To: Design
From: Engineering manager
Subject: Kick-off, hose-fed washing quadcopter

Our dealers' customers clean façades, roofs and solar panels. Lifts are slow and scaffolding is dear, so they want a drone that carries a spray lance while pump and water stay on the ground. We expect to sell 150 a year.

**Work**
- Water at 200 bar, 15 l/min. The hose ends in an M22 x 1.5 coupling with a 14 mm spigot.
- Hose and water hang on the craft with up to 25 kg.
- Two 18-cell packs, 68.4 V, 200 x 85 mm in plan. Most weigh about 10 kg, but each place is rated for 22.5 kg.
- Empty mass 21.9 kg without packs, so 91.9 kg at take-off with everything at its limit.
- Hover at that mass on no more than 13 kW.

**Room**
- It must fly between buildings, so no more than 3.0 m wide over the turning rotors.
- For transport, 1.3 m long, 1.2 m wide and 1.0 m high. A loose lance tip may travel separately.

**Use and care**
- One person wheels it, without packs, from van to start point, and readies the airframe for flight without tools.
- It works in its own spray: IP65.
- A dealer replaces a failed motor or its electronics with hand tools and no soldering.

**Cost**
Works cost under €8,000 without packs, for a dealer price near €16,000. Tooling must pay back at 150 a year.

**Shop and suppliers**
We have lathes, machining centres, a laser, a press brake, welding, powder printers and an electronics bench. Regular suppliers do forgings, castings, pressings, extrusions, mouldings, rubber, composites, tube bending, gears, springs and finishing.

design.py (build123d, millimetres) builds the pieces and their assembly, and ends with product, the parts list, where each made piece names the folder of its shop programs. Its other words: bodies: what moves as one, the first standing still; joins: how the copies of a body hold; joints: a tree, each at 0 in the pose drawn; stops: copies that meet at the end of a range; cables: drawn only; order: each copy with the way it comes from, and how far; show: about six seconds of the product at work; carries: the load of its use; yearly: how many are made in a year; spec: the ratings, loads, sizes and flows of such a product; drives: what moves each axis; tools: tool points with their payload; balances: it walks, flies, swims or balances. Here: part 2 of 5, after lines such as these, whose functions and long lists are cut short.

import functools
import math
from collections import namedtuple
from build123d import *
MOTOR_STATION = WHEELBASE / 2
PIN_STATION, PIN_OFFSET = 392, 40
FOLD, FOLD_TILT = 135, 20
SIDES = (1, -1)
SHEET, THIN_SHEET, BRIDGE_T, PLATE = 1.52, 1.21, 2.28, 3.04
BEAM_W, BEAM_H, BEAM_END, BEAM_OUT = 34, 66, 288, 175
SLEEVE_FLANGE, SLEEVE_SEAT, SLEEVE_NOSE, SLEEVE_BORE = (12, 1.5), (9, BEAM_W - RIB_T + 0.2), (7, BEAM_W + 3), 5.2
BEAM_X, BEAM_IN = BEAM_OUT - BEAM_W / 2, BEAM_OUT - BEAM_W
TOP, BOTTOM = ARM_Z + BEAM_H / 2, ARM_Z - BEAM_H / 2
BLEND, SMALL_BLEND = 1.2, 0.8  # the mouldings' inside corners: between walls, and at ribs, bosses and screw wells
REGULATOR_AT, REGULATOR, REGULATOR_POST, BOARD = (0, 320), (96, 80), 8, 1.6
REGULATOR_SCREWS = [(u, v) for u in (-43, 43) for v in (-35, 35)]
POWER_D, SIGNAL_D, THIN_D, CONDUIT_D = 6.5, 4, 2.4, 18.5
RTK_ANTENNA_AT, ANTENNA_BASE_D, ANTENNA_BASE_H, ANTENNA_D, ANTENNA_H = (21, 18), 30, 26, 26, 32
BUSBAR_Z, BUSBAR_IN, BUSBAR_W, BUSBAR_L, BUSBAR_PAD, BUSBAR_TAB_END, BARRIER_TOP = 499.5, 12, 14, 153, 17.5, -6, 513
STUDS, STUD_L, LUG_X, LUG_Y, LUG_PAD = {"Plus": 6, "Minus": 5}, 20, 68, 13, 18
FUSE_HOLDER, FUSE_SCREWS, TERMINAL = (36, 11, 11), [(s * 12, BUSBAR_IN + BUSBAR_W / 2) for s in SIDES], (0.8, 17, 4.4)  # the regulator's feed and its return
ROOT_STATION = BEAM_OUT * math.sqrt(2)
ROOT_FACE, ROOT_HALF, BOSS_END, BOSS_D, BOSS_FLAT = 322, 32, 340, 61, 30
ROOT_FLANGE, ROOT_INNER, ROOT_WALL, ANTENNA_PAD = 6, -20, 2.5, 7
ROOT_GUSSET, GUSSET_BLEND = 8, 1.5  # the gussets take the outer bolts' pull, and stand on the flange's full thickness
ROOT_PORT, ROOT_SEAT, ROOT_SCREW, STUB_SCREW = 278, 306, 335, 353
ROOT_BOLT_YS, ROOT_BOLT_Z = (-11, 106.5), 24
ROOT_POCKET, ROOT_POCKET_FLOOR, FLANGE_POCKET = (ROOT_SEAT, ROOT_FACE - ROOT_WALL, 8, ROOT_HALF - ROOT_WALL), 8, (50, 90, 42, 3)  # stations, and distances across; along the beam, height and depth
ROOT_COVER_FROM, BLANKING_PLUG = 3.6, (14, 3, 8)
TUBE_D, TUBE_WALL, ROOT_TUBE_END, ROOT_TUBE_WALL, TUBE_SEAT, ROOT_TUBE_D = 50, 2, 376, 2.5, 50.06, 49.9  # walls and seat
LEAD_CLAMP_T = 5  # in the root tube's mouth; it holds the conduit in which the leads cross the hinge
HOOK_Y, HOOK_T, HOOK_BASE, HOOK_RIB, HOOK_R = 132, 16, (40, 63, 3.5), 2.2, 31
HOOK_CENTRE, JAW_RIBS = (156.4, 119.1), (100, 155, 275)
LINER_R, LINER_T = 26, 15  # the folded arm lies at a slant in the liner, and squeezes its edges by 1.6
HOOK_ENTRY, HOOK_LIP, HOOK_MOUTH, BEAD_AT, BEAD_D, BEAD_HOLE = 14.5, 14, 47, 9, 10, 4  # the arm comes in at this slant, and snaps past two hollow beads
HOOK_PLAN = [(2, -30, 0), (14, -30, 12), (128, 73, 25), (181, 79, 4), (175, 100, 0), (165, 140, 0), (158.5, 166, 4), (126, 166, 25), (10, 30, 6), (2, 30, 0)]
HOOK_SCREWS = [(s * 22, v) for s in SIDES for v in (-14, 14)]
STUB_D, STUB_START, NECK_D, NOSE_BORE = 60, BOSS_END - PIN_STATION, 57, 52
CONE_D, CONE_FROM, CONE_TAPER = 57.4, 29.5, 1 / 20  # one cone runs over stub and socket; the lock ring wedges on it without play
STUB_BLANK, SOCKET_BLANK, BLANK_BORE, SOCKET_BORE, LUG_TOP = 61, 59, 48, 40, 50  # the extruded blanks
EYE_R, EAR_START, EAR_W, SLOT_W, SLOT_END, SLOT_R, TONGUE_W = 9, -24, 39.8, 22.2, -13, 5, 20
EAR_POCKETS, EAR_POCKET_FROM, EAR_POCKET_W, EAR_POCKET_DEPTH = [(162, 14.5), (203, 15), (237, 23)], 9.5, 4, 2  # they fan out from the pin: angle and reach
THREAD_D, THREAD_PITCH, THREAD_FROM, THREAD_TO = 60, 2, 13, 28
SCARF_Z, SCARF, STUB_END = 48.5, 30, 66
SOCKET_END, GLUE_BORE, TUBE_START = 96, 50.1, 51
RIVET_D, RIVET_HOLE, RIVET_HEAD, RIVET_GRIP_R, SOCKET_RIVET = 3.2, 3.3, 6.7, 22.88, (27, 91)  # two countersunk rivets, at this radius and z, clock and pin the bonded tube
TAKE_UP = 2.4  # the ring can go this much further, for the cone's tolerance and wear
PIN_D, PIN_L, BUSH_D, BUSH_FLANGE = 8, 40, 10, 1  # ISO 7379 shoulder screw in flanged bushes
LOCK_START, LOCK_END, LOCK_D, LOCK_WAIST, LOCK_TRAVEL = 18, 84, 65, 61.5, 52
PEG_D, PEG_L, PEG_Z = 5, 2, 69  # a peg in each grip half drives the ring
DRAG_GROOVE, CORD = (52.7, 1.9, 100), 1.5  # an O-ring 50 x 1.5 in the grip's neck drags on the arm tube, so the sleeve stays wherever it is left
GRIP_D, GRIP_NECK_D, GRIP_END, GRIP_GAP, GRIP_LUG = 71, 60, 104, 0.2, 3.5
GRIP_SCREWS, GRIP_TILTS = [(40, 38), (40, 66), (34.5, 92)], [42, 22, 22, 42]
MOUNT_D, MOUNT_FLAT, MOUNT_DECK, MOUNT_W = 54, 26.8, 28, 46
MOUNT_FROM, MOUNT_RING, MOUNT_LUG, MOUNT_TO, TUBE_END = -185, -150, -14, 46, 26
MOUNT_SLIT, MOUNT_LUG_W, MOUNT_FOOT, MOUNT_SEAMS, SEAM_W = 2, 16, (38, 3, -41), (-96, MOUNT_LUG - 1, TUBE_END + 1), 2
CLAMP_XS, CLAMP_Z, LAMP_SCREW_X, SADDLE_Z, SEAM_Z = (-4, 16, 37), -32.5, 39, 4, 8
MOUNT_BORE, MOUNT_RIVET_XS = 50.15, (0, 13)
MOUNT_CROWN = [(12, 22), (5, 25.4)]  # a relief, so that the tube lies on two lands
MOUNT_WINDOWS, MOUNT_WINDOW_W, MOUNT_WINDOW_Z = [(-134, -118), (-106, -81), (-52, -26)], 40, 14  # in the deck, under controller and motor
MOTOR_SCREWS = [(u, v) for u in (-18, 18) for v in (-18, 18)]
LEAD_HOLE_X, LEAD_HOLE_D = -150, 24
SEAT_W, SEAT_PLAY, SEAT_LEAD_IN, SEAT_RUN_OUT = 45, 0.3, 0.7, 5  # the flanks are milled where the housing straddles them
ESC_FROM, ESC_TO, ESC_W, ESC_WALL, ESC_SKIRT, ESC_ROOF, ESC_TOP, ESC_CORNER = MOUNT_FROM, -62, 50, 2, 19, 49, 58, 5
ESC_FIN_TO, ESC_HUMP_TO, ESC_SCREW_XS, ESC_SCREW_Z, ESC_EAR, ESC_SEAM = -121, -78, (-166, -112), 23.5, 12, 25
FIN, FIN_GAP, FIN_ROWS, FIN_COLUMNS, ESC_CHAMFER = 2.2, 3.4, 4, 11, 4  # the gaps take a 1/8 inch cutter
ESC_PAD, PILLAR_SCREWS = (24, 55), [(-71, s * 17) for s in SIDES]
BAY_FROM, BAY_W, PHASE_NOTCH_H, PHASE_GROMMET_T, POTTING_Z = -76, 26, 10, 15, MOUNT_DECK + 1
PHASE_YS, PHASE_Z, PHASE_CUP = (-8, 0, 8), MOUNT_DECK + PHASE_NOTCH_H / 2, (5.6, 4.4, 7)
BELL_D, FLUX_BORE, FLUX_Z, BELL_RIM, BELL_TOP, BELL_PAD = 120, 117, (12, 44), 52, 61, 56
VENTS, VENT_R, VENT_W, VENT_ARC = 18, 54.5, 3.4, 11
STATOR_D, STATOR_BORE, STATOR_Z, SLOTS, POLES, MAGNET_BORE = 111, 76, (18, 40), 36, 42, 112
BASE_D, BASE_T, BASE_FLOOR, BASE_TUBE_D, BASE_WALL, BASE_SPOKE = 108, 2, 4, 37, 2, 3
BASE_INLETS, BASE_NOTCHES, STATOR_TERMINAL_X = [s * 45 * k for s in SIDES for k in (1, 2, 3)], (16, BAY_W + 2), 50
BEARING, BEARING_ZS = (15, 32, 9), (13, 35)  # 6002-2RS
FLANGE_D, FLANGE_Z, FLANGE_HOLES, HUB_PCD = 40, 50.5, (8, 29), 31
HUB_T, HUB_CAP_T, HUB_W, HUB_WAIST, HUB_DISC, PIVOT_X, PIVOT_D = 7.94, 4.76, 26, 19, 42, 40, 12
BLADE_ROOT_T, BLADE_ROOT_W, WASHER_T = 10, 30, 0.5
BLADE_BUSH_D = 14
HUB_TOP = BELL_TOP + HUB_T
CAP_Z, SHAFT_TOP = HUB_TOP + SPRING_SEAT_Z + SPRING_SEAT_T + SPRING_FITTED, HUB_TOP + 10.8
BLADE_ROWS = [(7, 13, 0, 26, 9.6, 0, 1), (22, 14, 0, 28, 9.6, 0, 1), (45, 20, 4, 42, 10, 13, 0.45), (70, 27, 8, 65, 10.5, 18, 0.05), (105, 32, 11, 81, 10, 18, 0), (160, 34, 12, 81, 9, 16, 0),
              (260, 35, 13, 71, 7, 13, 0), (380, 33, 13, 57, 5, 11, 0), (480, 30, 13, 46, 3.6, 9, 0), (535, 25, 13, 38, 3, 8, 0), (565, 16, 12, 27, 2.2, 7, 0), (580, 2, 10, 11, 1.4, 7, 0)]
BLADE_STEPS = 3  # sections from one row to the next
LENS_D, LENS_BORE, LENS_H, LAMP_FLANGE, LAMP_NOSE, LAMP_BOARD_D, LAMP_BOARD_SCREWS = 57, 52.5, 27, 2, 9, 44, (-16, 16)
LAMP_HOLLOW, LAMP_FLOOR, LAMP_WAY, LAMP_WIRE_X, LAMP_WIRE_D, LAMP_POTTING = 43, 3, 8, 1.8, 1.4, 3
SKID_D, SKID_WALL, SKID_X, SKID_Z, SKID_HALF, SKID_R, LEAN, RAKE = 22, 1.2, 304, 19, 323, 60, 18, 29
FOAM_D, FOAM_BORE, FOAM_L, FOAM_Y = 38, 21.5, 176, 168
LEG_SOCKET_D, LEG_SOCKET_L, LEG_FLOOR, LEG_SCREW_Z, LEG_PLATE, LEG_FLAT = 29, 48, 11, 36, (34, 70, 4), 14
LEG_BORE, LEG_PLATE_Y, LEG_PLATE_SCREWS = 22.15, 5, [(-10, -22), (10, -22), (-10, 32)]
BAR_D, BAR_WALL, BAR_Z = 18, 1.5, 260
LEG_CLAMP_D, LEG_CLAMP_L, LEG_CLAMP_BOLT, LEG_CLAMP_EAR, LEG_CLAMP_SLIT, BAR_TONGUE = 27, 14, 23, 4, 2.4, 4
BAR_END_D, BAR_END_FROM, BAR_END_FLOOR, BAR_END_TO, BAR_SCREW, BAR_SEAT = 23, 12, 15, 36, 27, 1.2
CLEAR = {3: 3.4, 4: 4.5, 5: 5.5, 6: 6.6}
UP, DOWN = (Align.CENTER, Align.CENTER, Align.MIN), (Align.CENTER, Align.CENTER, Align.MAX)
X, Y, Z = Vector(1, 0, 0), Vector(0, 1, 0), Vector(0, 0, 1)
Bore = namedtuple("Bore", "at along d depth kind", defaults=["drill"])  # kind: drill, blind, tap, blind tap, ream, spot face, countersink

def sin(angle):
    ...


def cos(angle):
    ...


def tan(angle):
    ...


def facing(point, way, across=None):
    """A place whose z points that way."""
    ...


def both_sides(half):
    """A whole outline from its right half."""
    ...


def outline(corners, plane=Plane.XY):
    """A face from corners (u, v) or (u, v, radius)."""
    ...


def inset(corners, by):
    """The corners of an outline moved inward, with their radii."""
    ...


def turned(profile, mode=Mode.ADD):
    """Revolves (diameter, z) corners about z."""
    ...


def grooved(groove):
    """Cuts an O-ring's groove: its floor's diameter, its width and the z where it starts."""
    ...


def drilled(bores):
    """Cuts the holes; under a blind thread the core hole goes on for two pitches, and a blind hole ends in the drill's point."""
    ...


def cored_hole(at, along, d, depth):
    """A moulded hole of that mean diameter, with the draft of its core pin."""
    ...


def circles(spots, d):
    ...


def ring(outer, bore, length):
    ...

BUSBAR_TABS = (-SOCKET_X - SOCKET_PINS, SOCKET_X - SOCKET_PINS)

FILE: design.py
def stud_bores(pole):
    return [Bore(Vector(s * LUG_X, LUG_Y, PLATE), -Z, STUDS[pole], PLATE) for s in SIDES]


def busbar(pole):
    end, pad, back = BUSBAR_L / 2, BUSBAR_L / 2 - BUSBAR_PAD, BUSBAR_IN + BUSBAR_W
    with BuildPart() as bar:
        with BuildSketch() as flat:
            add(outline(both_sides([(pad, BUSBAR_IN), (pad, LUG_Y - LUG_PAD / 2), (end, LUG_Y - LUG_PAD / 2), (end, LUG_Y + LUG_PAD / 2), (pad, back)])))
            with Locations(*[(x, BUSBAR_TAB_END) for x in BUSBAR_TABS]):
                Rectangle(BUSBAR_W, back - BUSBAR_TAB_END, align=(Align.CENTER, Align.MIN))
            fillet(flat.vertices(), 2)
            circles([(x, 0) for x in BUSBAR_TABS], CLEAR[5])
            circles(FUSE_SCREWS, CLEAR[3])
        extrude(amount=PLATE)
        drilled(stud_bores(pole))
    return bar.part


def make_busbar():
    return busbar("Plus")


def make_minus_busbar():
    return busbar("Minus")


# ================================================================ roots, hooks and folding joints
def root_point(station, across=0, z=0):
    """A point of the root from its station and its distance toward the middle of the beam."""
    along = station - ROOT_STATION
    return Vector((along + across) / math.sqrt(2), (along - across) / math.sqrt(2), z)


ROOT_AXIS, ROOT_ACROSS = Vector(1, 1, 0).normalized(), Vector(1, -1, 0).normalized()
ROOT_RADIALS = [Z, ROOT_ACROSS, -Z, -ROOT_ACROSS]
ROOT_BORES = [
    *[Bore(Vector(0, ROOT_BOLT_YS[0], s * ROOT_BOLT_Z), X, 5, 16, "blind tap") for s in SIDES],
    *[Bore(Vector(0, ROOT_BOLT_YS[1], s * ROOT_BOLT_Z), X, CLEAR[5], ROOT_FLANGE) for s in SIDES],
    *[Bore(root_point(ROOT_SCREW) + way * BOSS_FLAT, -way, 4, 5.5, "tap") for way in ROOT_RADIALS],
    *[Bore(Vector(*RTK_ANTENNA_AT, s * BEAM_H / 2), Z * -s, 10, ANTENNA_PAD + 0.5, "tap") for s in SIDES],  # antenna or plug above, drain below
]
ROOT_DOWEL_SEATS = [Bore(Vector(0, y, s * ROOT_BOLT_Z), X, SLEEVE_NOSE[0], SLEEVE_NOSE[1] - BEAM_W + 0.3, "spot face") for y in ROOT_BOLT_YS for s in SIDES]
ROOT_COVER_SCREWS = [*[tuple(root_point(station, across))[:2] for station, across in ((317.5, 27.5), (317.5, -27.5), (308.5, 0))], (26, -9), (9, 88)]
# a root serves either way up, so both faces are tapped
ROOT_COVER_BORES = [Bore(Vector(*spot, s * BEAM_H / 2), Z * -s, 3, 4.5, "blind tap") for spot in ROOT_COVER_SCREWS for s in SIDES]
ROOT_FRONT = (ROOT_FACE - ROOT_STATION) * math.sqrt(2)
ROOT_CORNERS = [(ROOT_INNER + ROOT_HALF * math.sqrt(2), ROOT_INNER, 5), (*tuple(root_point(ROOT_FACE, ROOT_HALF))[:2], 1)]


def root_plane(station):
    return Plane(origin=root_point(station), x_dir=ROOT_ACROSS, z_dir=ROOT_AXIS)


def root_room():
    """The hollow that opens toward the beam; it leaves pads for the inner bolts and the antenna."""
    side, end = (ROOT_HALF - ROOT_WALL) * math.sqrt(2), (ROOT_SEAT - ROOT_WALL - ROOT_STATION) * math.sqrt(2)
    near, pad, h = ROOT_INNER + ROOT_WALL, ROOT_BOLT_YS[0] + 6, BEAM_H / 2 - ROOT_WALL
    plan = [(-20, near), (near + side, near, 3), ((end + side) / 2, (end - side) / 2, 3), (end - side, side, 3), (-20, side)]
    low, start, stop = BEAM_H / 2 - ANTENNA_PAD, RTK_ANTENNA_AT[1] - 8, RTK_ANTENNA_AT[1] + 8
    section = [(near - 1, ROOT_BOLT_Z - 6), (pad, ROOT_BOLT_Z - 6, 3), (pad, h, 3), (start - 2, h, 1), (start, low, 2), (stop, low, 2), (stop + 2, h, 1), (side, h, 3)]
    return Solid.extrude(outline(plan, Plane.XY.offset(-h)), Z * 2 * h) & Solid.extrude(outline([*section, *[(p[0], -p[1], *p[2:]) for p in section[::-1]]], Plane.YZ.offset(-20)), X * 100)


def root_bay():
    """The open bay between the two gussets."""
    corner = Vector(ROOT_FLANGE, ROOT_FLANGE + ROOT_HALF * math.sqrt(2))
    plan = [(corner.X, corner.Y, 2), tuple(corner + ROOT_AXIS * 150)[:2], (ROOT_FLANGE, 150)]
    bay = Solid.extrude(outline(plan, Plane.XY.offset(ROOT_GUSSET - BEAM_H / 2)), Z * (BEAM_H - 2 * ROOT_GUSSET))
    return bay.fillet(GUSSET_BLEND, bay.edges().filter_by(Plane.XY).filter_by(lambda edge: edge.center().Y < 149))


def flange_pocket():
    start, end, high, deep = FLANGE_POCKET
    pocket = Solid.extrude(outline([(start, -high / 2, 4), (end, -high / 2, 4), (end, high / 2, 4), (start, high / 2, 4)], Plane.YZ.offset(-20)), X * (20 + deep))
    return pocket.fillet(1, pocket.faces().sort_by(Axis.X)[-1].edges())


def root_pockets():
    """The corners above and below the tube's seat; they leave bosses for the cover's screws."""
    start, end, near, far = ROOT_POCKET
    with BuildPart() as pockets:
        with BuildSketch(Plane.XY.offset(ROOT_POCKET_FLOOR)):
            for s in SIDES:
                add(outline([(*tuple(root_point(station, s * across))[:2], 1.5) for station, across in ((start, near), (start, far), (end, far), (end, near))]))
            circles(ROOT_COVER_SCREWS[:2], 7)
        extrude(amount=BEAM_H / 2 - ROOT_POCKET_FLOOR)
        with Locations(root_plane(start).location):
            Cylinder(TUBE_D / 2 + ROOT_WALL, 3 * (end - start), mode=Mode.SUBTRACT)
        mirror(about=Plane.XY)
    return pockets.solids()


def root_casting(bore):
    end = BEAM_END - BEAM_OUT
    plan = [(0, ROOT_INNER), *ROOT_CORNERS, (ROOT_FLANGE, ROOT_FRONT - ROOT_FLANGE), (ROOT_FLANGE, end), (0, end)]
    with BuildPart() as root:
        extrude(outline(plan), BEAM_H / 2, both=True)
        with BuildSketch(root_plane(ROOT_FACE)) as boss:
            Circle(BOSS_D / 2)
            Rectangle(2 * BOSS_FLAT, 2 * BOSS_FLAT, mode=Mode.INTERSECT)
            fillet(boss.vertices(), 6)
        extrude(amount=BOSS_END - ROOT_FACE)
        fillet(root.faces().filter_by(root_plane(ROOT_FACE)).filter_by(lambda face: face.inner_wires())[0].inner_wires()[0].edges(), 0.8)
        add([root_room(), root_bay(), flange_pocket(), *root_pockets()], mode=Mode.SUBTRACT)
        with Locations(root_plane(ROOT_SEAT).location):
            Cylinder(bore / 2, BOSS_END - ROOT_SEAT, align=UP, mode=Mode.SUBTRACT)
            Cylinder(TUBE_D / 2 - ROOT_TUBE_WALL, ROOT_SEAT - ROOT_PORT, align=DOWN, mode=Mode.SUBTRACT)
    return root.part


def make_arm_root():
    with BuildPart() as root:
        add(root_casting(TUBE_SEAT))
        with Locations(root_plane(BOSS_END).location):
            Cone(TUBE_SEAT / 2, TUBE_SEAT / 2 + 0.5, 0.5, align=DOWN, mode=Mode.SUBTRACT)
        drilled(ROOT_DOWEL_SEATS + ROOT_BORES + ROOT_COVER_BORES)
    return root.part


def make_root_cover():
    with BuildPart() as cover:
        with BuildSketch():
            add(outline([(ROOT_COVER_FROM, ROOT_INNER, 1), *ROOT_CORNERS, (ROOT_COVER_FROM, ROOT_FRONT - ROOT_COVER_FROM, 1)]))
            circles(ROOT_COVER_SCREWS, CLEAR[3])
            circles([RTK_ANTENNA_AT], 10.5)
        extrude(amount=THIN_SHEET)
    return cover.part


def radial(angle):
    return Vector(cos(angle), sin(angle), 0)


# The tube is bonded in, and the screws of boss and stub pin it. x is level; the stub's pair of holes stands once for each way that a hinge can tilt.
ROOT_TUBE_BORES = [Bore(radial(a) * (TUBE_D / 2) + Z * (station - ROOT_SEAT), -radial(a), 4.2, ROOT_TUBE_WALL + 0.5)
                   for station, angles in ((ROOT_SCREW, (0, 90, 180, 270)), (STUB_SCREW, [s * 90 + u * FOLD_TILT for s in SIDES for u in SIDES])) for a in angles]


ROOT_TUBE = (ROOT_TUBE_D, TUBE_D - 2 * ROOT_TUBE_WALL, ROOT_TUBE_END - ROOT_SEAT)


def make_root_tube():
    with BuildPart() as tube:
        add(ring(*ROOT_TUBE))
        drilled(ROOT_TUBE_BORES)
    return tube.part


def make_lead_clamp():
    return ring(ROOT_TUBE[1], CONDUIT_D, LEAD_CLAMP_T)


HOOK_WAY = Location(HOOK_CENTRE, HOOK_ENTRY)


def hook_jaw(radius):
    """A round seat, and the straight way into it."""
    with BuildSketch() as jaw:
        with Locations(HOOK_WAY):
            Circle(radius)
            Rectangle(2 * HOOK_R, 2 * radius, align=(Align.MIN, Align.CENTER))
    return jaw.sketch


def hook_pockets():
    """The cells between the hook's rim and ribs, drafted, with round corners and floors."""
    lean = math.degrees(math.atan2(HOOK_CENTRE[1], HOOK_CENTRE[0] - 20))
    with BuildSketch() as cells:
        add(outline(inset(HOOK_PLAN, HOOK_RIB)))
        Rectangle(2 * HOOK_BASE[2], 2 * HOOK_BASE[1], mode=Mode.SUBTRACT)
        add(hook_jaw(HOOK_R + HOOK_RIB), mode=Mode.SUBTRACT)
        with Locations(Location((10, 0), lean)):
            Rectangle(340, HOOK_RIB, mode=Mode.SUBTRACT)
            with Locations(*[(along, 0) for along in (36, 76, 116)]):
                Rectangle(HOOK_RIB, 120, mode=Mode.SUBTRACT)
        with Locations(*[Location(HOOK_CENTRE, angle) for angle in JAW_RIBS]):
            Rectangle(2 * HOOK_R, HOOK_RIB, align=(Align.MIN, Align.CENTER), mode=Mode.SUBTRACT)
    top = HOOK_T / 2 + BLEND
    with BuildPart() as pockets:
        for cell in cells.faces().filter_by(lambda f: f.area > 60):
            extrude(Pos(0, 0, top) * cell, top - HOOK_RIB / 2, dir=-Z, taper=1)
        fillet(pockets.edges().filter_by(lambda e: e.center().Z < HOOK_T / 2), BLEND)
    return pockets.solids()


HOOK_BORES = [Bore(Vector(0, u, v), X, CLEAR[3], HOOK_BASE[2]) for u, v in HOOK_SCREWS]


def make_arm_hook():
    pockets = hook_pockets()
    with BuildPart() as hook:
        with BuildSketch():
            add(outline(HOOK_PLAN))
            add(hook_jaw(HOOK_R), mode=Mode.SUBTRACT)
        extrude(amount=HOOK_T / 2, taper=1)
        length, high, thick = HOOK_BASE
        loft([outline([(0, -high / 2 + d), (thick - d, -high / 2 + d), (thick - d, high / 2 - d), (0, high / 2 - d)], Plane.XY.offset(z)) for z, d in ((0, 0), (length / 2, length / 2 * tan(0.6)))], ruled=True)
        fillet(hook.edges(Select.NEW).filter_by(lambda e: e.center().Z > 1), BLEND)
        add(pockets, mode=Mode.SUBTRACT)
        mirror(about=Plane.XY)
        drilled(HOOK_BORES)
    return hook.part


LINER_BORES = [Bore((HOOK_WAY * Pos(BEAD_AT, s * (HOOK_MOUTH / 2 + HOOK_R) / 2, LINER_T)).position, -Z, BEAD_HOLE, LINER_T) for s in SIDES]


def make_hook_liner():
    beads = [HOOK_WAY * Pos(BEAD_AT, s * (HOOK_MOUTH + BEAD_D) / 2) for s in SIDES]
    with BuildPart() as liner:
        with BuildSketch():
            add(hook_jaw(HOOK_R))
            add(hook_jaw(LINER_R), mode=Mode.SUBTRACT)
            with Locations(*beads):
                Circle(BEAD_D / 2)
            add(hook_jaw(HOOK_R), mode=Mode.INTERSECT)
            with Locations(HOOK_WAY * Pos(HOOK_LIP, 0)):
                Rectangle(2 * HOOK_R, 3 * HOOK_R, align=(Align.MIN, Align.CENTER), mode=Mode.SUBTRACT)
        extrude(amount=LINER_T)
        drilled(LINER_BORES)
    return liner.part


def cone_d(z):
    return round(CONE_D - (z - CONE_FROM) * CONE_TAPER, 3)


def lug_blank(diameter, width, bore):
    """The extruded section of a hinge half: a ring with a lug for the pin."""
    with BuildSketch() as section:
        Circle(diameter / 2)
        Rectangle(LUG_TOP, width, align=(Align.MIN, Align.CENTER))
        Circle(bore / 2, mode=Mode.SUBTRACT)
    return section.sketch


def scarf(way):
    """All that lies beyond (1) or short of (-1) the slanted faces where stub and socket meet."""
    ends = [(x, SCARF_Z - x * tan(SCARF)) for x in (-40, 40)]
    return outline([*ends, (40, SCARF_Z + way * 80), (-40, SCARF_Z + way * 80)], Plane.XZ)


STUB_TAIL = [(STUB_D - 1, STUB_START), (STUB_D, STUB_START + 0.5), (STUB_D, EAR_START)]
STUB_NOSE = [(cone_d(STUB_END), STUB_END), (CONE_D, CONE_FROM), (THREAD_D, THREAD_TO), (THREAD_D, THREAD_FROM), (NECK_D, THREAD_FROM), (NECK_D, EYE_R)]
STUB_STEP = ROOT_TUBE_END - PIN_STATION + 1
STUB_BORES = [Bore(Vector(PIN_OFFSET, EAR_W / 2, 0), -Y, PIN_D, EAR_W, "ream"),
              *[Bore(Vector(0, s * STUB_D / 2, STUB_SCREW - PIN_STATION), Y * -s, d, depth, kind) for s in SIDES for d, depth, kind in ((9, 0.5, "spot face"), (4, 5.5, "tap"))]]


def ear_waste():
    """What is cut from the lug to leave the ears."""
    low = STUB_BLANK / 2 + 2
    with BuildSketch(Plane.XZ) as waste:
        add(outline([(low, EAR_START - 1), (LUG_TOP + 1, EAR_START - 1), (LUG_TOP + 1, EYE_R + 1), (PIN_OFFSET, EYE_R + 1), (PIN_OFFSET, 0), (PIN_OFFSET + EYE_R * cos(40), -EYE_R * sin(40)), (low, EAR_START)]))
        with Locations((PIN_OFFSET, 0)):
            Circle(EYE_R, mode=Mode.SUBTRACT)
    return waste.sketch


def ear_pockets():
    with BuildSketch(Plane.XZ) as pockets:
        for angle, reach in EAR_POCKETS:
            with Locations(X * PIN_OFFSET + radial(angle) * ((EAR_POCKET_FROM + reach) / 2)):
                SlotCenterToCenter(reach - EAR_POCKET_FROM, EAR_POCKET_W, rotation=angle)
    return pockets.sketch


def make_hinge_stub():
    with BuildPart() as stub:
        extrude(Plane.XY.offset(EAR_START) * lug_blank(STUB_BLANK, EAR_W, BLANK_BORE), EYE_R - EAR_START, dir=Z)
        extrude(ear_waste(), EAR_W, both=True, mode=Mode.SUBTRACT)
        turned([(0, STUB_START), *STUB_TAIL, (0, EAR_START)])
        turned([(0, STUB_END), *STUB_NOSE, (0, EYE_R)])
        turned([(0, STUB_START), (TUBE_SEAT + 1, STUB_START), (TUBE_SEAT, STUB_START + 0.5), (TUBE_SEAT, STUB_STEP), (NOSE_BORE, STUB_STEP), (NOSE_BORE, STUB_END), (0, STUB_END)], Mode.SUBTRACT)
        extrude(scarf(1), STUB_D, both=True, mode=Mode.SUBTRACT)
        extrude(outline(both_sides([(SLOT_W / 2, SLOT_END, SLOT_R), (SLOT_W / 2, STUB_END)]), Plane.YZ), LUG_TOP, dir=X, mode=Mode.SUBTRACT)
        for s in SIDES:
            extrude(Pos(0, s * EAR_W / 2, 0) * ear_pockets(), EAR_POCKET_DEPTH, dir=Y * -s, mode=Mode.SUBTRACT)
        drilled(STUB_BORES)
    return stub.part


SOCKET_OUTSIDE = [(cone_d(SOCKET_END) - 1, SOCKET_END), (cone_d(SOCKET_END - 0.5), SOCKET_END - 0.5), (CONE_D, CONE_FROM), (CONE_D, EYE_R)]
SOCKET_INSIDE = [(GLUE_BORE + 1, SOCKET_END), (GLUE_BORE, SOCKET_END - 0.5), (GLUE_BORE, TUBE_START), (SOCKET_BORE, TUBE_START)]
SINK_DEPTH = RIVET_HEAD / 2 / tan(60) + 0.5
SOCKET_BORES = [Bore(Vector(PIN_OFFSET, TONGUE_W / 2, 0), -Y, BUSH_D, TONGUE_W, "ream"),
                *[Bore(Vector(0, s * (SOCKET_RIVET[0] + 0.5), SOCKET_RIVET[1]), Y * -s, *size) for s in SIDES for size in ((RIVET_HOLE, 3), (2 * SINK_DEPTH * tan(60), SINK_DEPTH, "countersink"))]]


def make_hinge_socket():
    with BuildPart() as socket:
        turned([(0, SOCKET_END), *SOCKET_OUTSIDE, (0, EYE_R)])
        with BuildPart(mode=Mode.SUBTRACT):  # all short of the scarf, but for the tongue
            extrude(scarf(-1), CONE_D, both=True)
            Box(LUG_TOP, TONGUE_W, 2 * SOCKET_END, align=(Align.MIN, Align.CENTER, Align.CENTER), mode=Mode.SUBTRACT)
        with BuildSketch(Plane.XZ):
            Rectangle(PIN_OFFSET, 2 * EYE_R, align=(Align.MIN, Align.CENTER))
            with Locations((PIN_OFFSET, 0)):
                Circle(EYE_R)
        extrude(amount=TONGUE_W / 2, both=True)
        turned([(0, -EYE_R), (SOCKET_BORE, -EYE_R), *SOCKET_INSIDE[::-1], (0, SOCKET_END)], Mode.SUBTRACT)
        drilled(SOCKET_BORES)
    return socket.part


LOCK_RELIEF_END = THREAD_TO + 4
LOCK_OUTSIDE = [(LOCK_D - 1, LOCK_START), (LOCK_D, LOCK_START + 0.5), (LOCK_D, 38), (LOCK_WAIST, 41), (LOCK_WAIST, 62), (LOCK_D, 65), (LOCK_D, 73), (NECK_D, LOCK_END)]
LOCK_INSIDE = [(cone_d(LOCK_END), LOCK_END), (cone_d(LOCK_RELIEF_END + 1), LOCK_RELIEF_END + 1), (CONE_D + 0.4, LOCK_RELIEF_END),
               (THREAD_D + 0.5, LOCK_RELIEF_END), (THREAD_D + 0.5, THREAD_TO), (THREAD_D, THREAD_TO), (THREAD_D, LOCK_START)]
LOCK_BORES = [Bore(Vector(0, s * LOCK_D / 2, PEG_Z), Y * -s, PEG_D, PEG_L + 0.3, "blind") for s in SIDES]


def make_lock_ring():
    """It screws onto the stub until its cone wedges on stub and socket, and so bridges the scarf."""
    with BuildPart() as lock:
        turned(LOCK_OUTSIDE + LOCK_INSIDE)
        drilled(LOCK_BORES)
    return lock.part

def grip_shapes():
    """The outside of a grip half and the room in it; its joint face looks to -y."""
    outside = [(0, LOCK_START - 1), (GRIP_D, LOCK_START - 1), (GRIP_D, 74, 5), (GRIP_NECK_D, 86, 3), (GRIP_NECK_D, GRIP_END + 1), (0, GRIP_END + 1)]
    (groove, width, start), loose, close = DRAG_GROOVE, cone_d(LOCK_END) + 0.7, TUBE_D + 0.8
    room = [(0, 0), (LOCK_D, 0), (LOCK_D, 38.2), (LOCK_D - 1.8, 39.8), (LOCK_D - 1.8, 42), (LOCK_D, 44), (LOCK_D, 73.2), (loose, LOCK_END + 2.5), (loose, SOCKET_END + TAKE_UP),
            (close, SOCKET_END + TAKE_UP + 0.5), (close, start - 0.3), (groove, start), (groove, start + width), (close, start + width + 0.3), (close, 110), (0, 110)]
    face, lean = Plane(origin=(0, GRIP_GAP, 0), x_dir=-X, z_dir=Y), GRIP_D * tan(1)
    with BuildPart() as half:
        turned(outside)
        extrude(outline([(GRIP_GAP, LOCK_START), (GRIP_D, LOCK_START + lean), (GRIP_D, GRIP_END - lean), (GRIP_GAP, GRIP_END)], Plane.YZ), GRIP_D, both=True, mode=Mode.INTERSECT)
        (x, first), (_, last), (neck, end) = GRIP_SCREWS
        with BuildSketch(face):
            with Locations((0, (first + last) / 2)):
                RectangleRounded(2 * x + 9, last - first + 10, 4)
            with Locations((0, end)):
                RectangleRounded(2 * neck + 9, 10, 4)
        extrude(amount=GRIP_LUG, taper=2)
        with Locations(*[facing((-x, GRIP_GAP, z), Y) for x, z in GRIP_SCREWS]):
            Cone(3.3, 3, 10, align=UP)
    with BuildPart() as hollow:
        turned(room)
        with Locations(facing((0, LOCK_D / 2 - PEG_L, PEG_Z), Y)):
            Cone(PEG_D / 2 - 0.1, PEG_D / 2, 2 * PEG_L, align=UP, mode=Mode.SUBTRACT)
    return half.part, hollow.part


def grip_holes():
    """Clearance holes on one side, pilot holes for thread-forming screws on the other."""
    return [cored_hole((s * x, GRIP_GAP, z), Y, d, 10) for x, z in GRIP_SCREWS for s, d in ((1, 3.3), (-1, 2.4))]


def make_grip_half():
    half, room = grip_shapes()
    with BuildPart() as grip:
        add(half)
        add(room, mode=Mode.SUBTRACT)
        add(grip_holes(), mode=Mode.SUBTRACT)
    return grip.part


TUBE_FROM = PIN_STATION + TUBE_START - MOTOR_STATION


def make_arm_tube():
    """The socket's pair of rivet holes stands once for each way that a hinge can tilt."""
    rivets = [(PIN_STATION + SOCKET_RIVET[1] - MOTOR_STATION, s * 90 + u * FOLD_TILT) for s in SIDES for u in SIDES] + [(x, a) for x in MOUNT_RIVET_XS for a in (0, 180)]
    with BuildPart() as tube:
        with BuildSketch(Plane.YZ.offset(TUBE_FROM)):
            Circle(TUBE_D / 2)
            Circle(TUBE_D / 2 - TUBE_WALL, mode=Mode.SUBTRACT)
        extrude(amount=TUBE_END - TUBE_FROM)
        chamfer(tube.edges().filter_by(GeomType.CIRCLE).group_by(SortBy.RADIUS)[-1], 0.5)
        drilled([Bore(Vector(LEAD_HOLE_X, 0, TUBE_D / 2), -Z, LEAD_HOLE_D, 10)] + [Bore(X * x + out * (TUBE_D / 2), -out, RIVET_HOLE, 2 * TUBE_WALL) for x, a in rivets for out in [Vector(0, cos(a), sin(a))]])
    return tube.part


# ================================================================ propulsion units
def mount_section():
    (width, thick, bottom), bevel = MOUNT_FOOT, (MOUNT_W - SEAT_W) / 2 + SEAT_LEAD_IN
    with BuildSketch() as section:
        Circle(MOUNT_D / 2)
        Rectangle(2 * MOUNT_FLAT, MOUNT_D, mode=Mode.INTERSECT)
        add(outline(both_sides([(MOUNT_W / 2, 0), (MOUNT_W / 2, MOUNT_DECK - bevel), (MOUNT_W / 2 - bevel, MOUNT_DECK)])))
        add(outline(both_sides([(MOUNT_LUG_W / 2, 0), (MOUNT_LUG_W / 2, bottom + thick, 1), (width / 2, bottom + thick, 1), (width / 2, bottom, 1)])))
        Circle(MOUNT_BORE / 2, mode=Mode.SUBTRACT)
        add(outline(both_sides(MOUNT_CROWN)), mode=Mode.SUBTRACT)
        Rectangle(TUBE_D + 0.3, 2 * SADDLE_Z, mode=Mode.SUBTRACT)  # reliefs where the ring flexes
    return section.sketch


MOUNT_BORES = [
    Bore(Vector(LEAD_HOLE_X, 0, MOUNT_DECK), -Z, LEAD_HOLE_D, 8),
    *[Bore(Vector(u, v, MOUNT_DECK), -Z, 5, 15, "tap") for u, v in MOTOR_SCREWS],
    *[Bore(Vector(x, MOUNT_LUG_W / 2, CLAMP_Z), -Y, CLEAR[4], MOUNT_LUG_W / 2) for x in CLAMP_XS],
    *[Bore(Vector(x, -MOUNT_LUG_W / 2, CLAMP_Z), Y, 4, MOUNT_LUG_W / 2, "tap") for x in CLAMP_XS],
    *[Bore(Vector(LAMP_SCREW_X, s * MOUNT_FLAT, 0), Y * -s, CLEAR[3], 3) for s in SIDES],
    *[Bore(Vector(x, s * MOUNT_FLAT, 0), Y * -s, RIVET_HOLE, 3) for x in MOUNT_RIVET_XS for s in SIDES],
    *[Bore(Vector(x, y, MOUNT_DECK), -Z, 3, 12, "tap") for x, y in PILLAR_SCREWS],
    *[Bore(Vector(x, s * SEAT_W / 2, ESC_SCREW_Z), Y * -s, 3, 6.5, "blind tap") for x in ESC_SCREW_XS for s in SIDES],
]


def mount_windows():
    with BuildSketch(Plane.XY.offset(MOUNT_WINDOW_Z)) as windows:
        for start, end in MOUNT_WINDOWS:
            with Locations(((start + end) / 2, 0)):
                RectangleRounded(end - start, MOUNT_WINDOW_W, 5)
    return windows.sketch


SEAT_Z = ESC_SKIRT - 0.5


def seat_waste():
    """What is milled from the flanks; the cutter runs out beyond the housing."""
    with BuildSketch(Plane.XY.offset(SEAT_Z)) as waste:
        with Locations(*[(ESC_TO + SEAT_RUN_OUT, s * (SEAT_W / 2 + 2 * SEAT_RUN_OUT)) for s in SIDES]):
            RectangleRounded(ESC_TO - ESC_FROM + 3 * SEAT_RUN_OUT, 4 * SEAT_RUN_OUT, SEAT_RUN_OUT, align=(Align.MAX, Align.CENTER))
    return waste.sketch


def make_motor_mount():
    corner = (Align.MAX, Align.CENTER, Align.MAX)
    with BuildPart() as mount:
        extrude(Plane.YZ.offset(MOUNT_FROM) * mount_section(), MOUNT_TO - MOUNT_FROM, dir=X)
        for x, z in ((MOUNT_LUG, -MOUNT_D / 2), (MOUNT_RING, SADDLE_Z)):  # the clamp lugs end under the motor, the ring under the controller
            with Locations((x, 0, z)):
                Box(-2 * MOUNT_FROM, 2 * MOUNT_D, MOUNT_D, align=corner, mode=Mode.SUBTRACT)
        Box(-2 * MOUNT_FROM, MOUNT_SLIT, MOUNT_D, align=DOWN, mode=Mode.SUBTRACT)
        with Locations(*[(x, 0, SEAM_Z) for x in MOUNT_SEAMS]):  # cross slits let the clamp close
            Box(SEAM_W, 2 * MOUNT_D, MOUNT_D, align=DOWN, mode=Mode.SUBTRACT)
        extrude(mount_windows(), MOUNT_DECK, dir=Z, mode=Mode.SUBTRACT)
        extrude(seat_waste(), MOUNT_DECK, dir=Z, mode=Mode.SUBTRACT)
        drilled(MOUNT_BORES)
    return mount.part


FIN_FLOOR, ESC_INSIDE = ESC_ROOF + ESC_WALL, SEAT_W + SEAT_PLAY
ESC_BORES = [Bore(Vector(x, s * ESC_W / 2, ESC_SCREW_Z), Y * -s, CLEAR[3], (ESC_W - ESC_INSIDE) / 2) for x in ESC_SCREW_XS for s in SIDES]
PILLAR_BORES = [Bore(Vector(x, y, FIN_FLOOR), -Z, CLEAR[3], FIN_FLOOR - MOUNT_DECK) for x, y in PILLAR_SCREWS]
# the rooms for board, capacitors and phase joints: from, to, width and roof
ESC_ROOMS = [(ESC_FROM + ESC_WALL, BAY_FROM, ESC_INSIDE, ESC_ROOF), (ESC_FIN_TO + ESC_WALL, ESC_HUMP_TO - ESC_WALL, 40, ESC_TOP - ESC_WALL), (BAY_FROM - 2 * ESC_CORNER, ESC_TO - ESC_WALL, BAY_W, ESC_ROOF)]
ESC_EAR_ENDS = [ESC_FROM - ESC_EAR, *[x + s * ESC_EAR / 2 for x in ESC_SCREW_XS for s in (-1, 1)], ESC_TO + ESC_EAR]
ESC_RELIEFS = list(zip(ESC_EAR_ENDS[::2], ESC_EAR_ENDS[1::2]))  # the skirt is cut back beside its ears
FIN_GROOVE_XS = [ESC_FIN_TO - FIN_GAP / 2 - k * (FIN + FIN_GAP) for k in range(FIN_COLUMNS)]
FIN_GROOVE_YS = [(k - (FIN_ROWS - 1) / 2) * ESC_W / (FIN_ROWS + 1) for k in range(FIN_ROWS)]


def esc_room(start, end, width, top, play=0, floor=MOUNT_DECK):
    with BuildPart() as room:
        with BuildSketch(Plane.XY.offset(floor)):
            with Locations(((start + end) / 2, 0)):
                RectangleRounded(end - start - 2 * play, width - 2 * play, ESC_CORNER)
        extrude(amount=top - floor)
    return room.part


def make_controller_housing():
    middle, length = (ESC_FROM + ESC_TO) / 2, ESC_TO - ESC_FROM
    with BuildPart() as housing:
        with BuildSketch(Plane.XY.offset(ESC_SKIRT)):
            with Locations((middle, 0)):
                RectangleRounded(length, ESC_W, ESC_CORNER)
        extrude(amount=ESC_TOP - ESC_SKIRT)
        for side in SIDES:
            extrude(outline([(side * ESC_W / 2, ESC_TOP - ESC_CHAMFER), (side * ESC_W / 2, ESC_TOP), (side * (ESC_W / 2 - ESC_CHAMFER), ESC_TOP)], Plane.YZ.offset(ESC_FROM)), length, dir=X, mode=Mode.SUBTRACT)
        with Locations((ESC_HUMP_TO, 0, FIN_FLOOR)):
            Box(length, ESC_W, ESC_TOP, align=(Align.MIN, Align.CENTER, Align.MIN), mode=Mode.SUBTRACT)
        with Locations((ESC_TO, 0, FIN_FLOOR)):
            Box(ESC_TO - ESC_HUMP_TO - FIN_GAP, ESC_PAD[0], ESC_PAD[1] - FIN_FLOOR, align=(Align.MAX, Align.CENTER, Align.MIN))
        with BuildSketch(Plane.XY.offset(FIN_FLOOR)):
            with Locations(*[(x, 0) for x in FIN_GROOVE_XS]):
                Rectangle(FIN_GAP, 2 * ESC_W)
            with Locations(*[(FIN_GROOVE_XS[0], y) for y in FIN_GROOVE_YS]):
                Rectangle(FIN_GROOVE_XS[0] - FIN_GROOVE_XS[-1], FIN_GAP, align=(Align.MAX, Align.CENTER))
        extrude(amount=ESC_TOP, mode=Mode.SUBTRACT)
        with Locations((middle, 0, MOUNT_DECK)):
            Box(length, ESC_INSIDE, ESC_TOP, align=DOWN, mode=Mode.SUBTRACT)
        for start, end in ESC_RELIEFS:
            with Locations(((start + end) / 2, 0, ESC_SEAM)):
                Box(end - start, ESC_W, ESC_TOP, align=DOWN, mode=Mode.SUBTRACT)
        for room in ESC_ROOMS:
            add(esc_room(*room), mode=Mode.SUBTRACT)
        with Locations((ESC_TO, 0, MOUNT_DECK)):
            Box(2 * (ESC_TO - BAY_FROM), BAY_W, PHASE_NOTCH_H, align=UP, mode=Mode.SUBTRACT)
        drilled(ESC_BORES + PILLAR_BORES)
    return housing.part


PHASE_GROMMET_BORES = [Bore(Vector(y, 0, PHASE_GROMMET_T), -Z, POWER_D - 0.2, PHASE_GROMMET_T) for y in PHASE_YS]


def make_phase_grommet():
    """It sheathes the three leads from the stator into the housing, fills the notch and dams the potting."""
    with BuildPart() as grommet:
        with BuildSketch():
            Rectangle(BAY_W + 0.6, PHASE_NOTCH_H + 0.6)
        extrude(amount=PHASE_GROMMET_T)
        drilled(PHASE_GROMMET_BORES)
    return grommet.part


BEARING_TOP = BEARING_ZS[1] + BEARING[2]
CIRCLIP_GROOVE = (33.7, 1.3)  # DIN 472, 32 x 1.2
BASE_OUTSIDE = [(BASE_TUBE_D, BEARING_TOP + 2), (BASE_TUBE_D, STATOR_Z[1]), (STATOR_BORE - 1.04, STATOR_Z[1]), (STATOR_BORE - 0.04, STATOR_Z[1] - 0.5), (STATOR_BORE - 0.04, STATOR_Z[0]),
                (STATOR_BORE + 2, STATOR_Z[0]), (STATOR_BORE + 2, BASE_T), (BASE_D, BASE_T), (BASE_D, 0)]
BASE_INSIDE = [(BEARING[1] + 1, 0), (BEARING[1], 0.5), (BEARING[1], BEARING_TOP), (BEARING[1] - 4, BEARING_TOP), (BEARING[1] - 4, BEARING_TOP + 2)]
BASE_BORES = [Bore(Vector(u, v, BASE_FLOOR), -Z, CLEAR[5], BASE_FLOOR) for u, v in MOTOR_SCREWS]


def base_bays():
    """Four spokes join the bearing tube to the stator's seat."""
    with BuildSketch(Plane.XY.offset(BASE_FLOOR)) as bays:
        Circle(STATOR_BORE / 2 - BASE_WALL)
        Circle(BASE_TUBE_D / 2, mode=Mode.SUBTRACT)
        with PolarLocations(0, 2, angular_range=180):
            Rectangle(BASE_D, BASE_SPOKE, mode=Mode.SUBTRACT)
        fillet(bays.vertices(), 6)
    return bays.sketch


def base_inlets():
    """Air inlets, and notches for the lamp and the phase leads."""
    with BuildSketch() as inlets:
        for angle in BASE_INLETS:
            SlotArc(CenterArc((0, 0), 46, angle - 13, 26), 10)
        for s, width in zip(SIDES, BASE_NOTCHES):
            with Locations((s * BASE_D / 2, 0)):
                RectangleRounded(26, width, 5)
    return inlets.sketch


def make_motor_base():
    with BuildPart() as base:
        turned(BASE_OUTSIDE + BASE_INSIDE)
        with Locations((0, 0, BEARING_ZS[0])):
            Cylinder(CIRCLIP_GROOVE[0] / 2, CIRCLIP_GROOVE[1], align=DOWN, mode=Mode.SUBTRACT)
        extrude(base_bays(), STATOR_Z[1], dir=Z, mode=Mode.SUBTRACT)
        extrude(base_inlets(), BASE_T, dir=Z, mode=Mode.SUBTRACT)
        drilled(BASE_BORES)
    return base.part


HUB_SCREWS = [tuple(radial(90 * k) * (HUB_PCD / 2))[:2] for k in range(4)]
SHAFT_FOOT = BEARING_ZS[0] + 0.2
SHAFT_JOURNAL = [(BEARING[0] - 1, SHAFT_FOOT), (BEARING[0], SHAFT_FOOT + 0.5), (BEARING[0], BEARING_TOP), (19, BEARING_TOP), (19, FLANGE_Z), (FLANGE_D, FLANGE_Z), (FLANGE_D, BELL_PAD)]
SHAFT_PILOT = [(BEARING[0] - 1.03, SHAFT_TOP), (BEARING[0] - 0.03, SHAFT_TOP - 0.5), (BEARING[0] - 0.03, BELL_PAD)]
SHAFT_END_BORES = [Bore(Vector(0, 0, SHAFT_FOOT), Z, 6, 13, "blind tap"), Bore(Vector(0, 0, SHAFT_TOP), -Z, 11, 30)]
SHAFT_BORES = [Bore(Vector(u, v, BELL_PAD), -Z, 4, BELL_PAD - FLANGE_Z, "tap") for u, v in HUB_SCREWS]
SHAFT_BORES += [Bore(radial(45 + 90 * k) * (FLANGE_HOLES[1] / 2) + Z * BELL_PAD, -Z, FLANGE_HOLES[0], BELL_PAD - FLANGE_Z) for k in range(4)]


def make_motor_shaft():
    with BuildPart() as shaft:
        turned([(0, SHAFT_FOOT), *SHAFT_JOURNAL, *SHAFT_PILOT[::-1], (0, SHAFT_PILOT[0][1])])
        drilled(SHAFT_END_BORES + SHAFT_BORES)
    return shaft.part


SPACER_L = BEARING_ZS[1] - BEARING_ZS[0] - BEARING[2]
OUTER_SPACER, INNER_SPACER, PIVOT_SLEEVE = (BEARING[1] - 0.1, 28, SPACER_L), (19, BEARING[0] + 0.1, SPACER_L), (PIVOT_D - 0.1, 8.2, CAP_Z - HUB_TOP)
FLUX_RING = (BELL_D, FLUX_BORE, FLUX_Z[1] - FLUX_Z[0])


def make_outer_spacer():
    return ring(*OUTER_SPACER)


def make_inner_spacer():
    return ring(*INNER_SPACER)


def make_pivot_sleeve():
    return ring(*PIVOT_SLEEVE)


def make_flux_ring():
    return ring(*FLUX_RING)


BELL_SPIGOT_Z = STATOR_Z[1] + 0.5
BELL_OUTSIDE = [(HUB_DISC + 4, BELL_TOP), (BELL_D - 16, BELL_RIM + 2), (BELL_D - 3, BELL_RIM), (BELL_D, BELL_RIM - 1.5), (BELL_D, FLUX_Z[1])]
BELL_SPIGOT = [(FLUX_BORE - 1.04, BELL_SPIGOT_Z), (FLUX_BORE - 0.04, BELL_SPIGOT_Z + 0.5), (FLUX_BORE - 0.04, FLUX_Z[1])]
BELL_INSIDE = [(FLUX_BORE - 4, BELL_SPIGOT_Z), (FLUX_BORE - 4, BELL_RIM - 2), (BELL_D - 17, BELL_RIM), (HUB_DISC + 26, BELL_PAD), (BEARING[0], BELL_PAD), (BEARING[0], BELL_TOP)]
BELL_BORES = [Bore(Vector(u, v, BELL_TOP), -Z, CLEAR[4], BELL_TOP - BELL_PAD) for u, v in HUB_SCREWS]


def bell_vent():
    with BuildSketch() as vent:
        SlotArc(CenterArc((0, 0), VENT_R, -VENT_ARC / 2, VENT_ARC), VENT_W)
    return vent.sketch


def make_bell():
    vent = bell_vent()
    with BuildPart() as bell:
        turned(BELL_OUTSIDE + BELL_SPIGOT[::-1] + BELL_INSIDE)
        with BuildSketch(Plane.XY.offset(FLUX_Z[1])):
            with PolarLocations(0, VENTS):
                add(vent)
        extrude(amount=BELL_TOP, mode=Mode.SUBTRACT)
        drilled(BELL_BORES)
    return bell.part


HUB_BORES = [Bore(Vector(0, 0, HUB_T), -Z, BEARING[0], HUB_T, "ream"), *[Bore(Vector(s * PIVOT_X, 0, HUB_T), -Z, 8, HUB_T, "tap") for s in SIDES], *[Bore(Vector(u, v, HUB_T), -Z, CLEAR[4], HUB_T) for u, v in HUB_SCREWS]]


def hub_outline():
    with BuildSketch() as plan:
        SlotCenterToCenter(2 * PIVOT_X, HUB_W)
        Circle(HUB_DISC / 2)
        fillet(plan.vertices().filter_by(lambda v: abs(v.X) < HUB_DISC / 2 - 1), 8)
    return plan.sketch


def make_hub():
    with BuildPart() as hub:
        extrude(hub_outline(), HUB_T, dir=Z)
        drilled(HUB_BORES)
    return hub.part


def make_hub_cap():
    pivots = [(s * PIVOT_X, 0) for s in SIDES]
    with BuildPart() as cap:
        with BuildSketch() as plan:
            Rectangle(2 * PIVOT_X, HUB_WAIST)
            with Locations(*pivots):
                Circle(HUB_W / 2)
            fillet(plan.vertices().filter_by(lambda v: abs(v.X) < PIVOT_X), 30)
            circles(pivots, 8.3)
        extrude(amount=HUB_CAP_T)
    return cap.part


def blade_section(hand, x, lead, rise, chord, thick, twist, blunt):
    def point(u, side):
        foil = 5 * (0.2969 * u ** 0.5 - 0.126 * u - 0.3516 * u ** 2 + 0.2843 * u ** 3 - 0.1015 * u ** 4) + 0.04 * u
        half = thick * ((1 - blunt) * foil + blunt * 0.5 * (1 - (1 - u) ** 6) ** 0.5)
        back, up = u * chord, side * half + (1 - blunt) * 0.16 * chord * u * (1 - u)
        return Vector(x, hand * (lead - back * cos(twist) - up * sin(twist)), rise - back * sin(twist) + up * cos(twist))

    steps = (0.02, 0.08, 0.2, 0.4, 0.7, 1)
    points = [*[point(u, 1) for u in steps[::-1]], point(0, 1), *[point(u, -1) for u in steps]]
    knots = [*[-u ** 0.5 for u in steps[::-1]], 0, *[u ** 0.5 for u in steps]]
    return Wire([Edge.make_spline(points, parameters=knots), Edge.make_line(points[-1], points[0])])


def blade_rows():
    """Sections on smooth curves through the rows."""
    rises = [[v - u for u, v in zip(a, b)] for a, b in zip(BLADE_ROWS, BLADE_ROWS[1:])]
    slopes = [rises[0], *[[2 * p * q / (p + q) if p * q > 0 else 0 for p, q in zip(a, b)] for a, b in zip(rises, rises[1:])], rises[-1]]
    return [[(1 + 2 * t) * (1 - t) ** 2 * a + t * (1 - t) ** 2 * p + t * t * (3 - 2 * t) * b + t * t * (t - 1) * q for a, b, p, q in zip(*BLADE_ROWS[k:k + 2], *slopes[k:k + 2])]
            for k in range(len(rises)) for t in [step / BLADE_STEPS for step in range(BLADE_STEPS)]] + [BLADE_ROWS[-1]]


def blade(hand):
    with BuildPart() as part:
        with BuildSketch():
            with Locations((3, 0)):
                RectangleRounded(BLADE_ROOT_W + 6, BLADE_ROOT_W, BLADE_ROOT_W / 2 - 3)
        extrude(amount=BLADE_ROOT_T / 2, both=True)
        add(Solid.make_loft([blade_section(hand, *row) for row in blade_rows()]))
        Cylinder(BLADE_BUSH_D / 2, 2 * BLADE_ROOT_T, mode=Mode.SUBTRACT)
    return part.part


def make_blade_ccw():
    return blade(1)


def make_blade_cw():
    return blade(-1)


LAMP_SPIGOT, LAMP_GROOVE = TUBE_END - MOUNT_TO, (50, 2, 4.5)  # the arm tube stops against the spigot; the groove takes an O-ring 50 x 1.5
LAMP_HOLDER_NOSE = [(LENS_BORE - 1.1, LAMP_NOSE), (LENS_BORE - 0.1, LAMP_NOSE - 0.5), (LENS_BORE - 0.1, LAMP_FLANGE), (MOUNT_D, LAMP_FLANGE), (MOUNT_D, 0)]
LAMP_HOLDER_SPIGOT = [(TUBE_D - 1.4, LAMP_SPIGOT), (TUBE_D - 0.4, LAMP_SPIGOT + 0.5), (TUBE_D - 0.4, 0)]
LAMP_HOLDER_INSIDE = [(LAMP_HOLLOW, LAMP_SPIGOT), (LAMP_HOLLOW, LAMP_NOSE - LAMP_FLOOR), (LAMP_WAY, LAMP_NOSE - LAMP_FLOOR), (LAMP_WAY, LAMP_NOSE)]
LAMP_HOLDER_BORES = [*[Bore(Vector(x, 0, LAMP_NOSE), -Z, 3, LAMP_FLOOR, "tap") for x in LAMP_BOARD_SCREWS], *[Bore(Vector(s * TUBE_D / 2, 0, LAMP_SCREW_X - MOUNT_TO), X * -s, 3, 4, "tap") for s in SIDES]]


def make_lamp_holder():
    with BuildPart() as holder:
        turned(LAMP_HOLDER_NOSE + LAMP_HOLDER_SPIGOT[::-1] + LAMP_HOLDER_INSIDE)
        grooved(LAMP_GROOVE)
        drilled(LAMP_HOLDER_BORES)
    return holder.part


LENS_SKIRT, LENS_DOME, LENS_FACETS = [(LENS_D, 0), (LENS_D - 1, 14, 3), (36, 18.5)], [(40, 16), (33, LENS_H)], 8
LENS_INSIDE = [(LENS_BORE + 0.15, 0), (LENS_BORE, 7), (LENS_BORE - 1, 12.2, BLEND), (36.4, 15.5, BLEND + 2.2), (30.4, LENS_H - 2.2, BLEND), (0, LENS_H - 2.2)]


def lens_shapes():
    """The outside of the lens, and the room in it."""
    with BuildPart() as outside:
        for flats, z in LENS_DOME:
            with BuildSketch(Plane.XY.offset(z)) as facets:
                RegularPolygon(flats / 2, LENS_FACETS, major_radius=False)
                fillet(facets.vertices(), 2)
        loft(ruled=True)
        chamfer(outside.faces().sort_by(Axis.Z)[-1].edges(), 1.2)
        turned([(0, 0), *LENS_SKIRT, (0, LENS_SKIRT[-1][1])])
        fillet(outside.edges(Select.NEW), BLEND)
    with BuildPart() as room:
        turned([(0, 0), *LENS_INSIDE])
    return outside.part, room.part


def make_lamp_lens():
    outside, room = lens_shapes()
    with BuildPart() as lens:
        add(outside)
        add(room, mode=Mode.SUBTRACT)
    return lens.part


def make_lamp_board():
    with BuildPart() as board:
        with BuildSketch():
            Circle(LAMP_BOARD_D / 2)
            circles([(x, 0) for x in LAMP_BOARD_SCREWS], 3.2)
        extrude(amount=BOARD)
    return board.part


def make_regulator_board():
    with BuildPart() as board:
        with BuildSketch():
            Rectangle(*REGULATOR)
            circles(REGULATOR_SCREWS, 3.2)
        extrude(amount=BOARD)
    return board.part


# ================================================================ landing gear; a skid lies in its own xy, y up the legs' plane
LEG_FOOT = Vector(SKID_HALF + SKID_R * cos(RAKE), SKID_R * (1 + sin(RAKE)))
LEG_RISE = Vector(-sin(RAKE), cos(RAKE))
LEG_L = (((BOTTOM - SKID_Z) / cos(LEAN)) - LEG_FOOT.Y) / cos(RAKE)  # from the bend to the beam's underside
SKID_UP, SKID_OUT = Vector(-sin(LEAN), 0, cos(LEAN)), Vector(cos(LEAN), 0, sin(LEAN))
LEG_DOWN = Y * sin(RAKE) - SKID_UP * cos(RAKE)  # of the rear right leg
LEG_TOP = Vector(SKID_X, LEG_FOOT.X, SKID_Z) + SKID_UP * LEG_FOOT.Y - LEG_DOWN * LEG_L
SKID_SCREW = LEG_FOOT + LEG_RISE * (LEG_L - LEG_SCREW_Z)
SKID_BORES = [Bore(Vector(s * SKID_SCREW.X, SKID_SCREW.Y, SKID_D / 2), -Z, 4.2, SKID_D) for s in SIDES]


def make_skid():
    end, corner = LEG_FOOT + LEG_RISE * (LEG_L - LEG_FLOOR), SKID_HALF + SKID_R * tan((90 + RAKE) / 2)
    with BuildPart() as skid:
        with BuildLine() as path:
            FilletPolyline((end.X, end.Y), (corner, 0), (-corner, 0), (-end.X, end.Y), radius=SKID_R)
        with BuildSketch(Plane(origin=end, z_dir=LEG_RISE)):
            Circle(SKID_D / 2)
            Circle(SKID_D / 2 - SKID_WALL, mode=Mode.SUBTRACT)
        sweep(path=path.wire())
        drilled(SKID_BORES)
    return skid.part


def make_foam_sleeve():
    return ring(FOAM_D, FOAM_BORE, FOAM_L)


def handed(v, hand):
    return Vector(hand * v.X, v.Y, v.Z)


def leg_plane(hand):
    """In a leg socket z runs down the leg from the beam, and x out of the skid's plane."""
    return Plane(origin=(0, 0, 0), x_dir=handed(SKID_OUT, hand), z_dir=handed(LEG_DOWN, hand))


def leg_socket_bores(hand):
    own, z = leg_plane(hand).to_local_coords, LEG_SCREW_Z
    return [*[Bore(own(Vector(hand * (BEAM_X + u - LEG_TOP.X), v, 0)), own(-Z), CLEAR[4], LEG_PLATE[2]) for u, v in LEG_PLATE_SCREWS],
            Bore(Vector(LEG_FLAT, 0, z), -X, 4.2, 2 * LEG_FLAT)]


def leg_socket_casting(hand, bore):
    own = leg_plane(hand).to_local_coords
    seat = Plane(origin=own(Vector(hand * (BEAM_X - LEG_TOP.X), LEG_PLATE_Y, 0)), x_dir=own(X), z_dir=own(-Z))
    with BuildPart() as socket:
        with BuildSketch(Plane.XY.offset(-LEG_SOCKET_D)):
            Circle(LEG_SOCKET_D / 2)
            Rectangle(2 * LEG_FLAT, LEG_SOCKET_D, mode=Mode.INTERSECT)
        extrude(amount=LEG_SOCKET_D + LEG_SOCKET_L)
        split(bisect_by=seat)
        with BuildSketch(seat):
            RectangleRounded(*LEG_PLATE[:2], 5)
        extrude(amount=LEG_PLATE[2] / -LEG_DOWN.Z, dir=Z)
        fillet(socket.faces().filter_by(seat).filter_by(lambda face: face.inner_wires())[0].inner_wires()[0].edges(), 0.8)
        with Locations((0, 0, LEG_FLOOR)):
            Cylinder(bore / 2, LEG_SOCKET_L, align=UP, mode=Mode.SUBTRACT)
    return socket.part, seat


def leg_socket(hand):
    with BuildPart() as socket:
        add(leg_socket_casting(hand, LEG_BORE)[0])
        drilled(leg_socket_bores(hand))
    return socket.part


def make_leg_socket_right():
    return leg_socket(1)


def make_leg_socket_left():
    return leg_socket(-1)


LEG_CLAMP_LUG = (-BAR_TONGUE / 2 - 2 * LEG_CLAMP_EAR - LEG_CLAMP_SLIT, -BAR_TONGUE / 2)


def leg_clamp_section(slit=True):
    """Both ears lie beside the crossbar's tongue, so the one bolt clamps the tongue and draws the slit shut."""
    reach = LEG_CLAMP_BOLT + LEG_CLAMP_L / 2
    with BuildSketch() as section:
        Circle(LEG_CLAMP_D / 2)
        add(outline([(0, LEG_CLAMP_LUG[0]), *[(reach, y, 1) for y in LEG_CLAMP_LUG], (0, LEG_CLAMP_LUG[1])]))
        fillet(section.vertices().filter_by(lambda v: abs(math.hypot(v.X, v.Y) - LEG_CLAMP_D / 2) < 0.01 and v.X > 0 and v.Y < -1), 3)
        if slit:
            Circle(SKID_D / 2, mode=Mode.SUBTRACT)
            with Locations((0, sum(LEG_CLAMP_LUG) / 2)):
                Rectangle(reach, LEG_CLAMP_SLIT, align=(Align.MIN, Align.CENTER), mode=Mode.SUBTRACT)
    return section.sketch


LEG_CLAMP_BORES = [Bore(Vector(LEG_CLAMP_BOLT, LEG_CLAMP_LUG[1], 0), -Y, CLEAR[4], LEG_CLAMP_LUG[1] - LEG_CLAMP_LUG[0])]


def make_leg_clamp():
    with BuildPart() as clamp:
        extrude(leg_clamp_section(), LEG_CLAMP_L / 2, both=True)
        drilled(LEG_CLAMP_BORES)
    return clamp.part


CLAMP_IN = (LEG_DOWN * LEG_DOWN.X - X).normalized()  # from the rear right leg to its clamp's bolt
CLAMP_AT = LEG_TOP + LEG_DOWN * ((BAR_Z - LEG_TOP.Z - CLAMP_IN.Z * LEG_CLAMP_BOLT) / LEG_DOWN.Z)
BAR_EYE = CLAMP_AT + CLAMP_IN * LEG_CLAMP_BOLT
BAR_HALF = BAR_EYE.X - BAR_END_FLOOR - 0.6
BAR_END_OUTSIDE = [(BAR_END_D - 1, BAR_END_TO), (BAR_END_D, BAR_END_TO - 0.5), (BAR_END_D, -LEG_CLAMP_L / 2)]
BAR_END_BORES = [Bore(Vector(0, BAR_TONGUE / 2, 0), -Y, CLEAR[4], BAR_TONGUE),
                 *[Bore(Vector(0, s * BAR_END_D / 2, BAR_SCREW), Y * -s, d, depth, kind) for s in SIDES for d, depth, kind in ((9, BAR_SEAT, "spot face"), (3.2, 4, "drill"))]]


def tongue_outline():
    r = LEG_CLAMP_L / 2
    with BuildSketch(Plane.XZ) as tongue:
        Circle(r)
        add(outline(both_sides([(r, 0), (r, BAR_END_FROM, 5), (BAR_END_D, BAR_END_FROM), (BAR_END_D, BAR_END_FLOOR)])))
    return tongue.sketch


def make_crossbar_end():
    with BuildPart() as end:
        extrude(tongue_outline(), BAR_TONGUE / 2, both=True)
        Cylinder(BAR_END_D / 2, 2 * BAR_END_TO, mode=Mode.INTERSECT)
        turned([(0, BAR_END_FROM), (BAR_END_D, BAR_END_FROM), *BAR_END_OUTSIDE[1::-1], (BAR_D + 0.1, BAR_END_TO), (BAR_D + 0.1, BAR_END_FLOOR), (0, BAR_END_FLOOR)])
        drilled(BAR_END_BORES)
    return end.part


BAR_BORES = [Bore(Vector(0, BAR_D / 2, s * (BAR_EYE.X - BAR_SCREW)), -Y, 3.2, BAR_D) for s in SIDES]


def make_crossbar():
    with BuildPart() as bar:
        with BuildSketch():
            Circle(BAR_D / 2)
            Circle(BAR_D / 2 - BAR_WALL, mode=Mode.SUBTRACT)
        extrude(amount=BAR_HALF, both=True)
        drilled(BAR_BORES)
    return bar.part
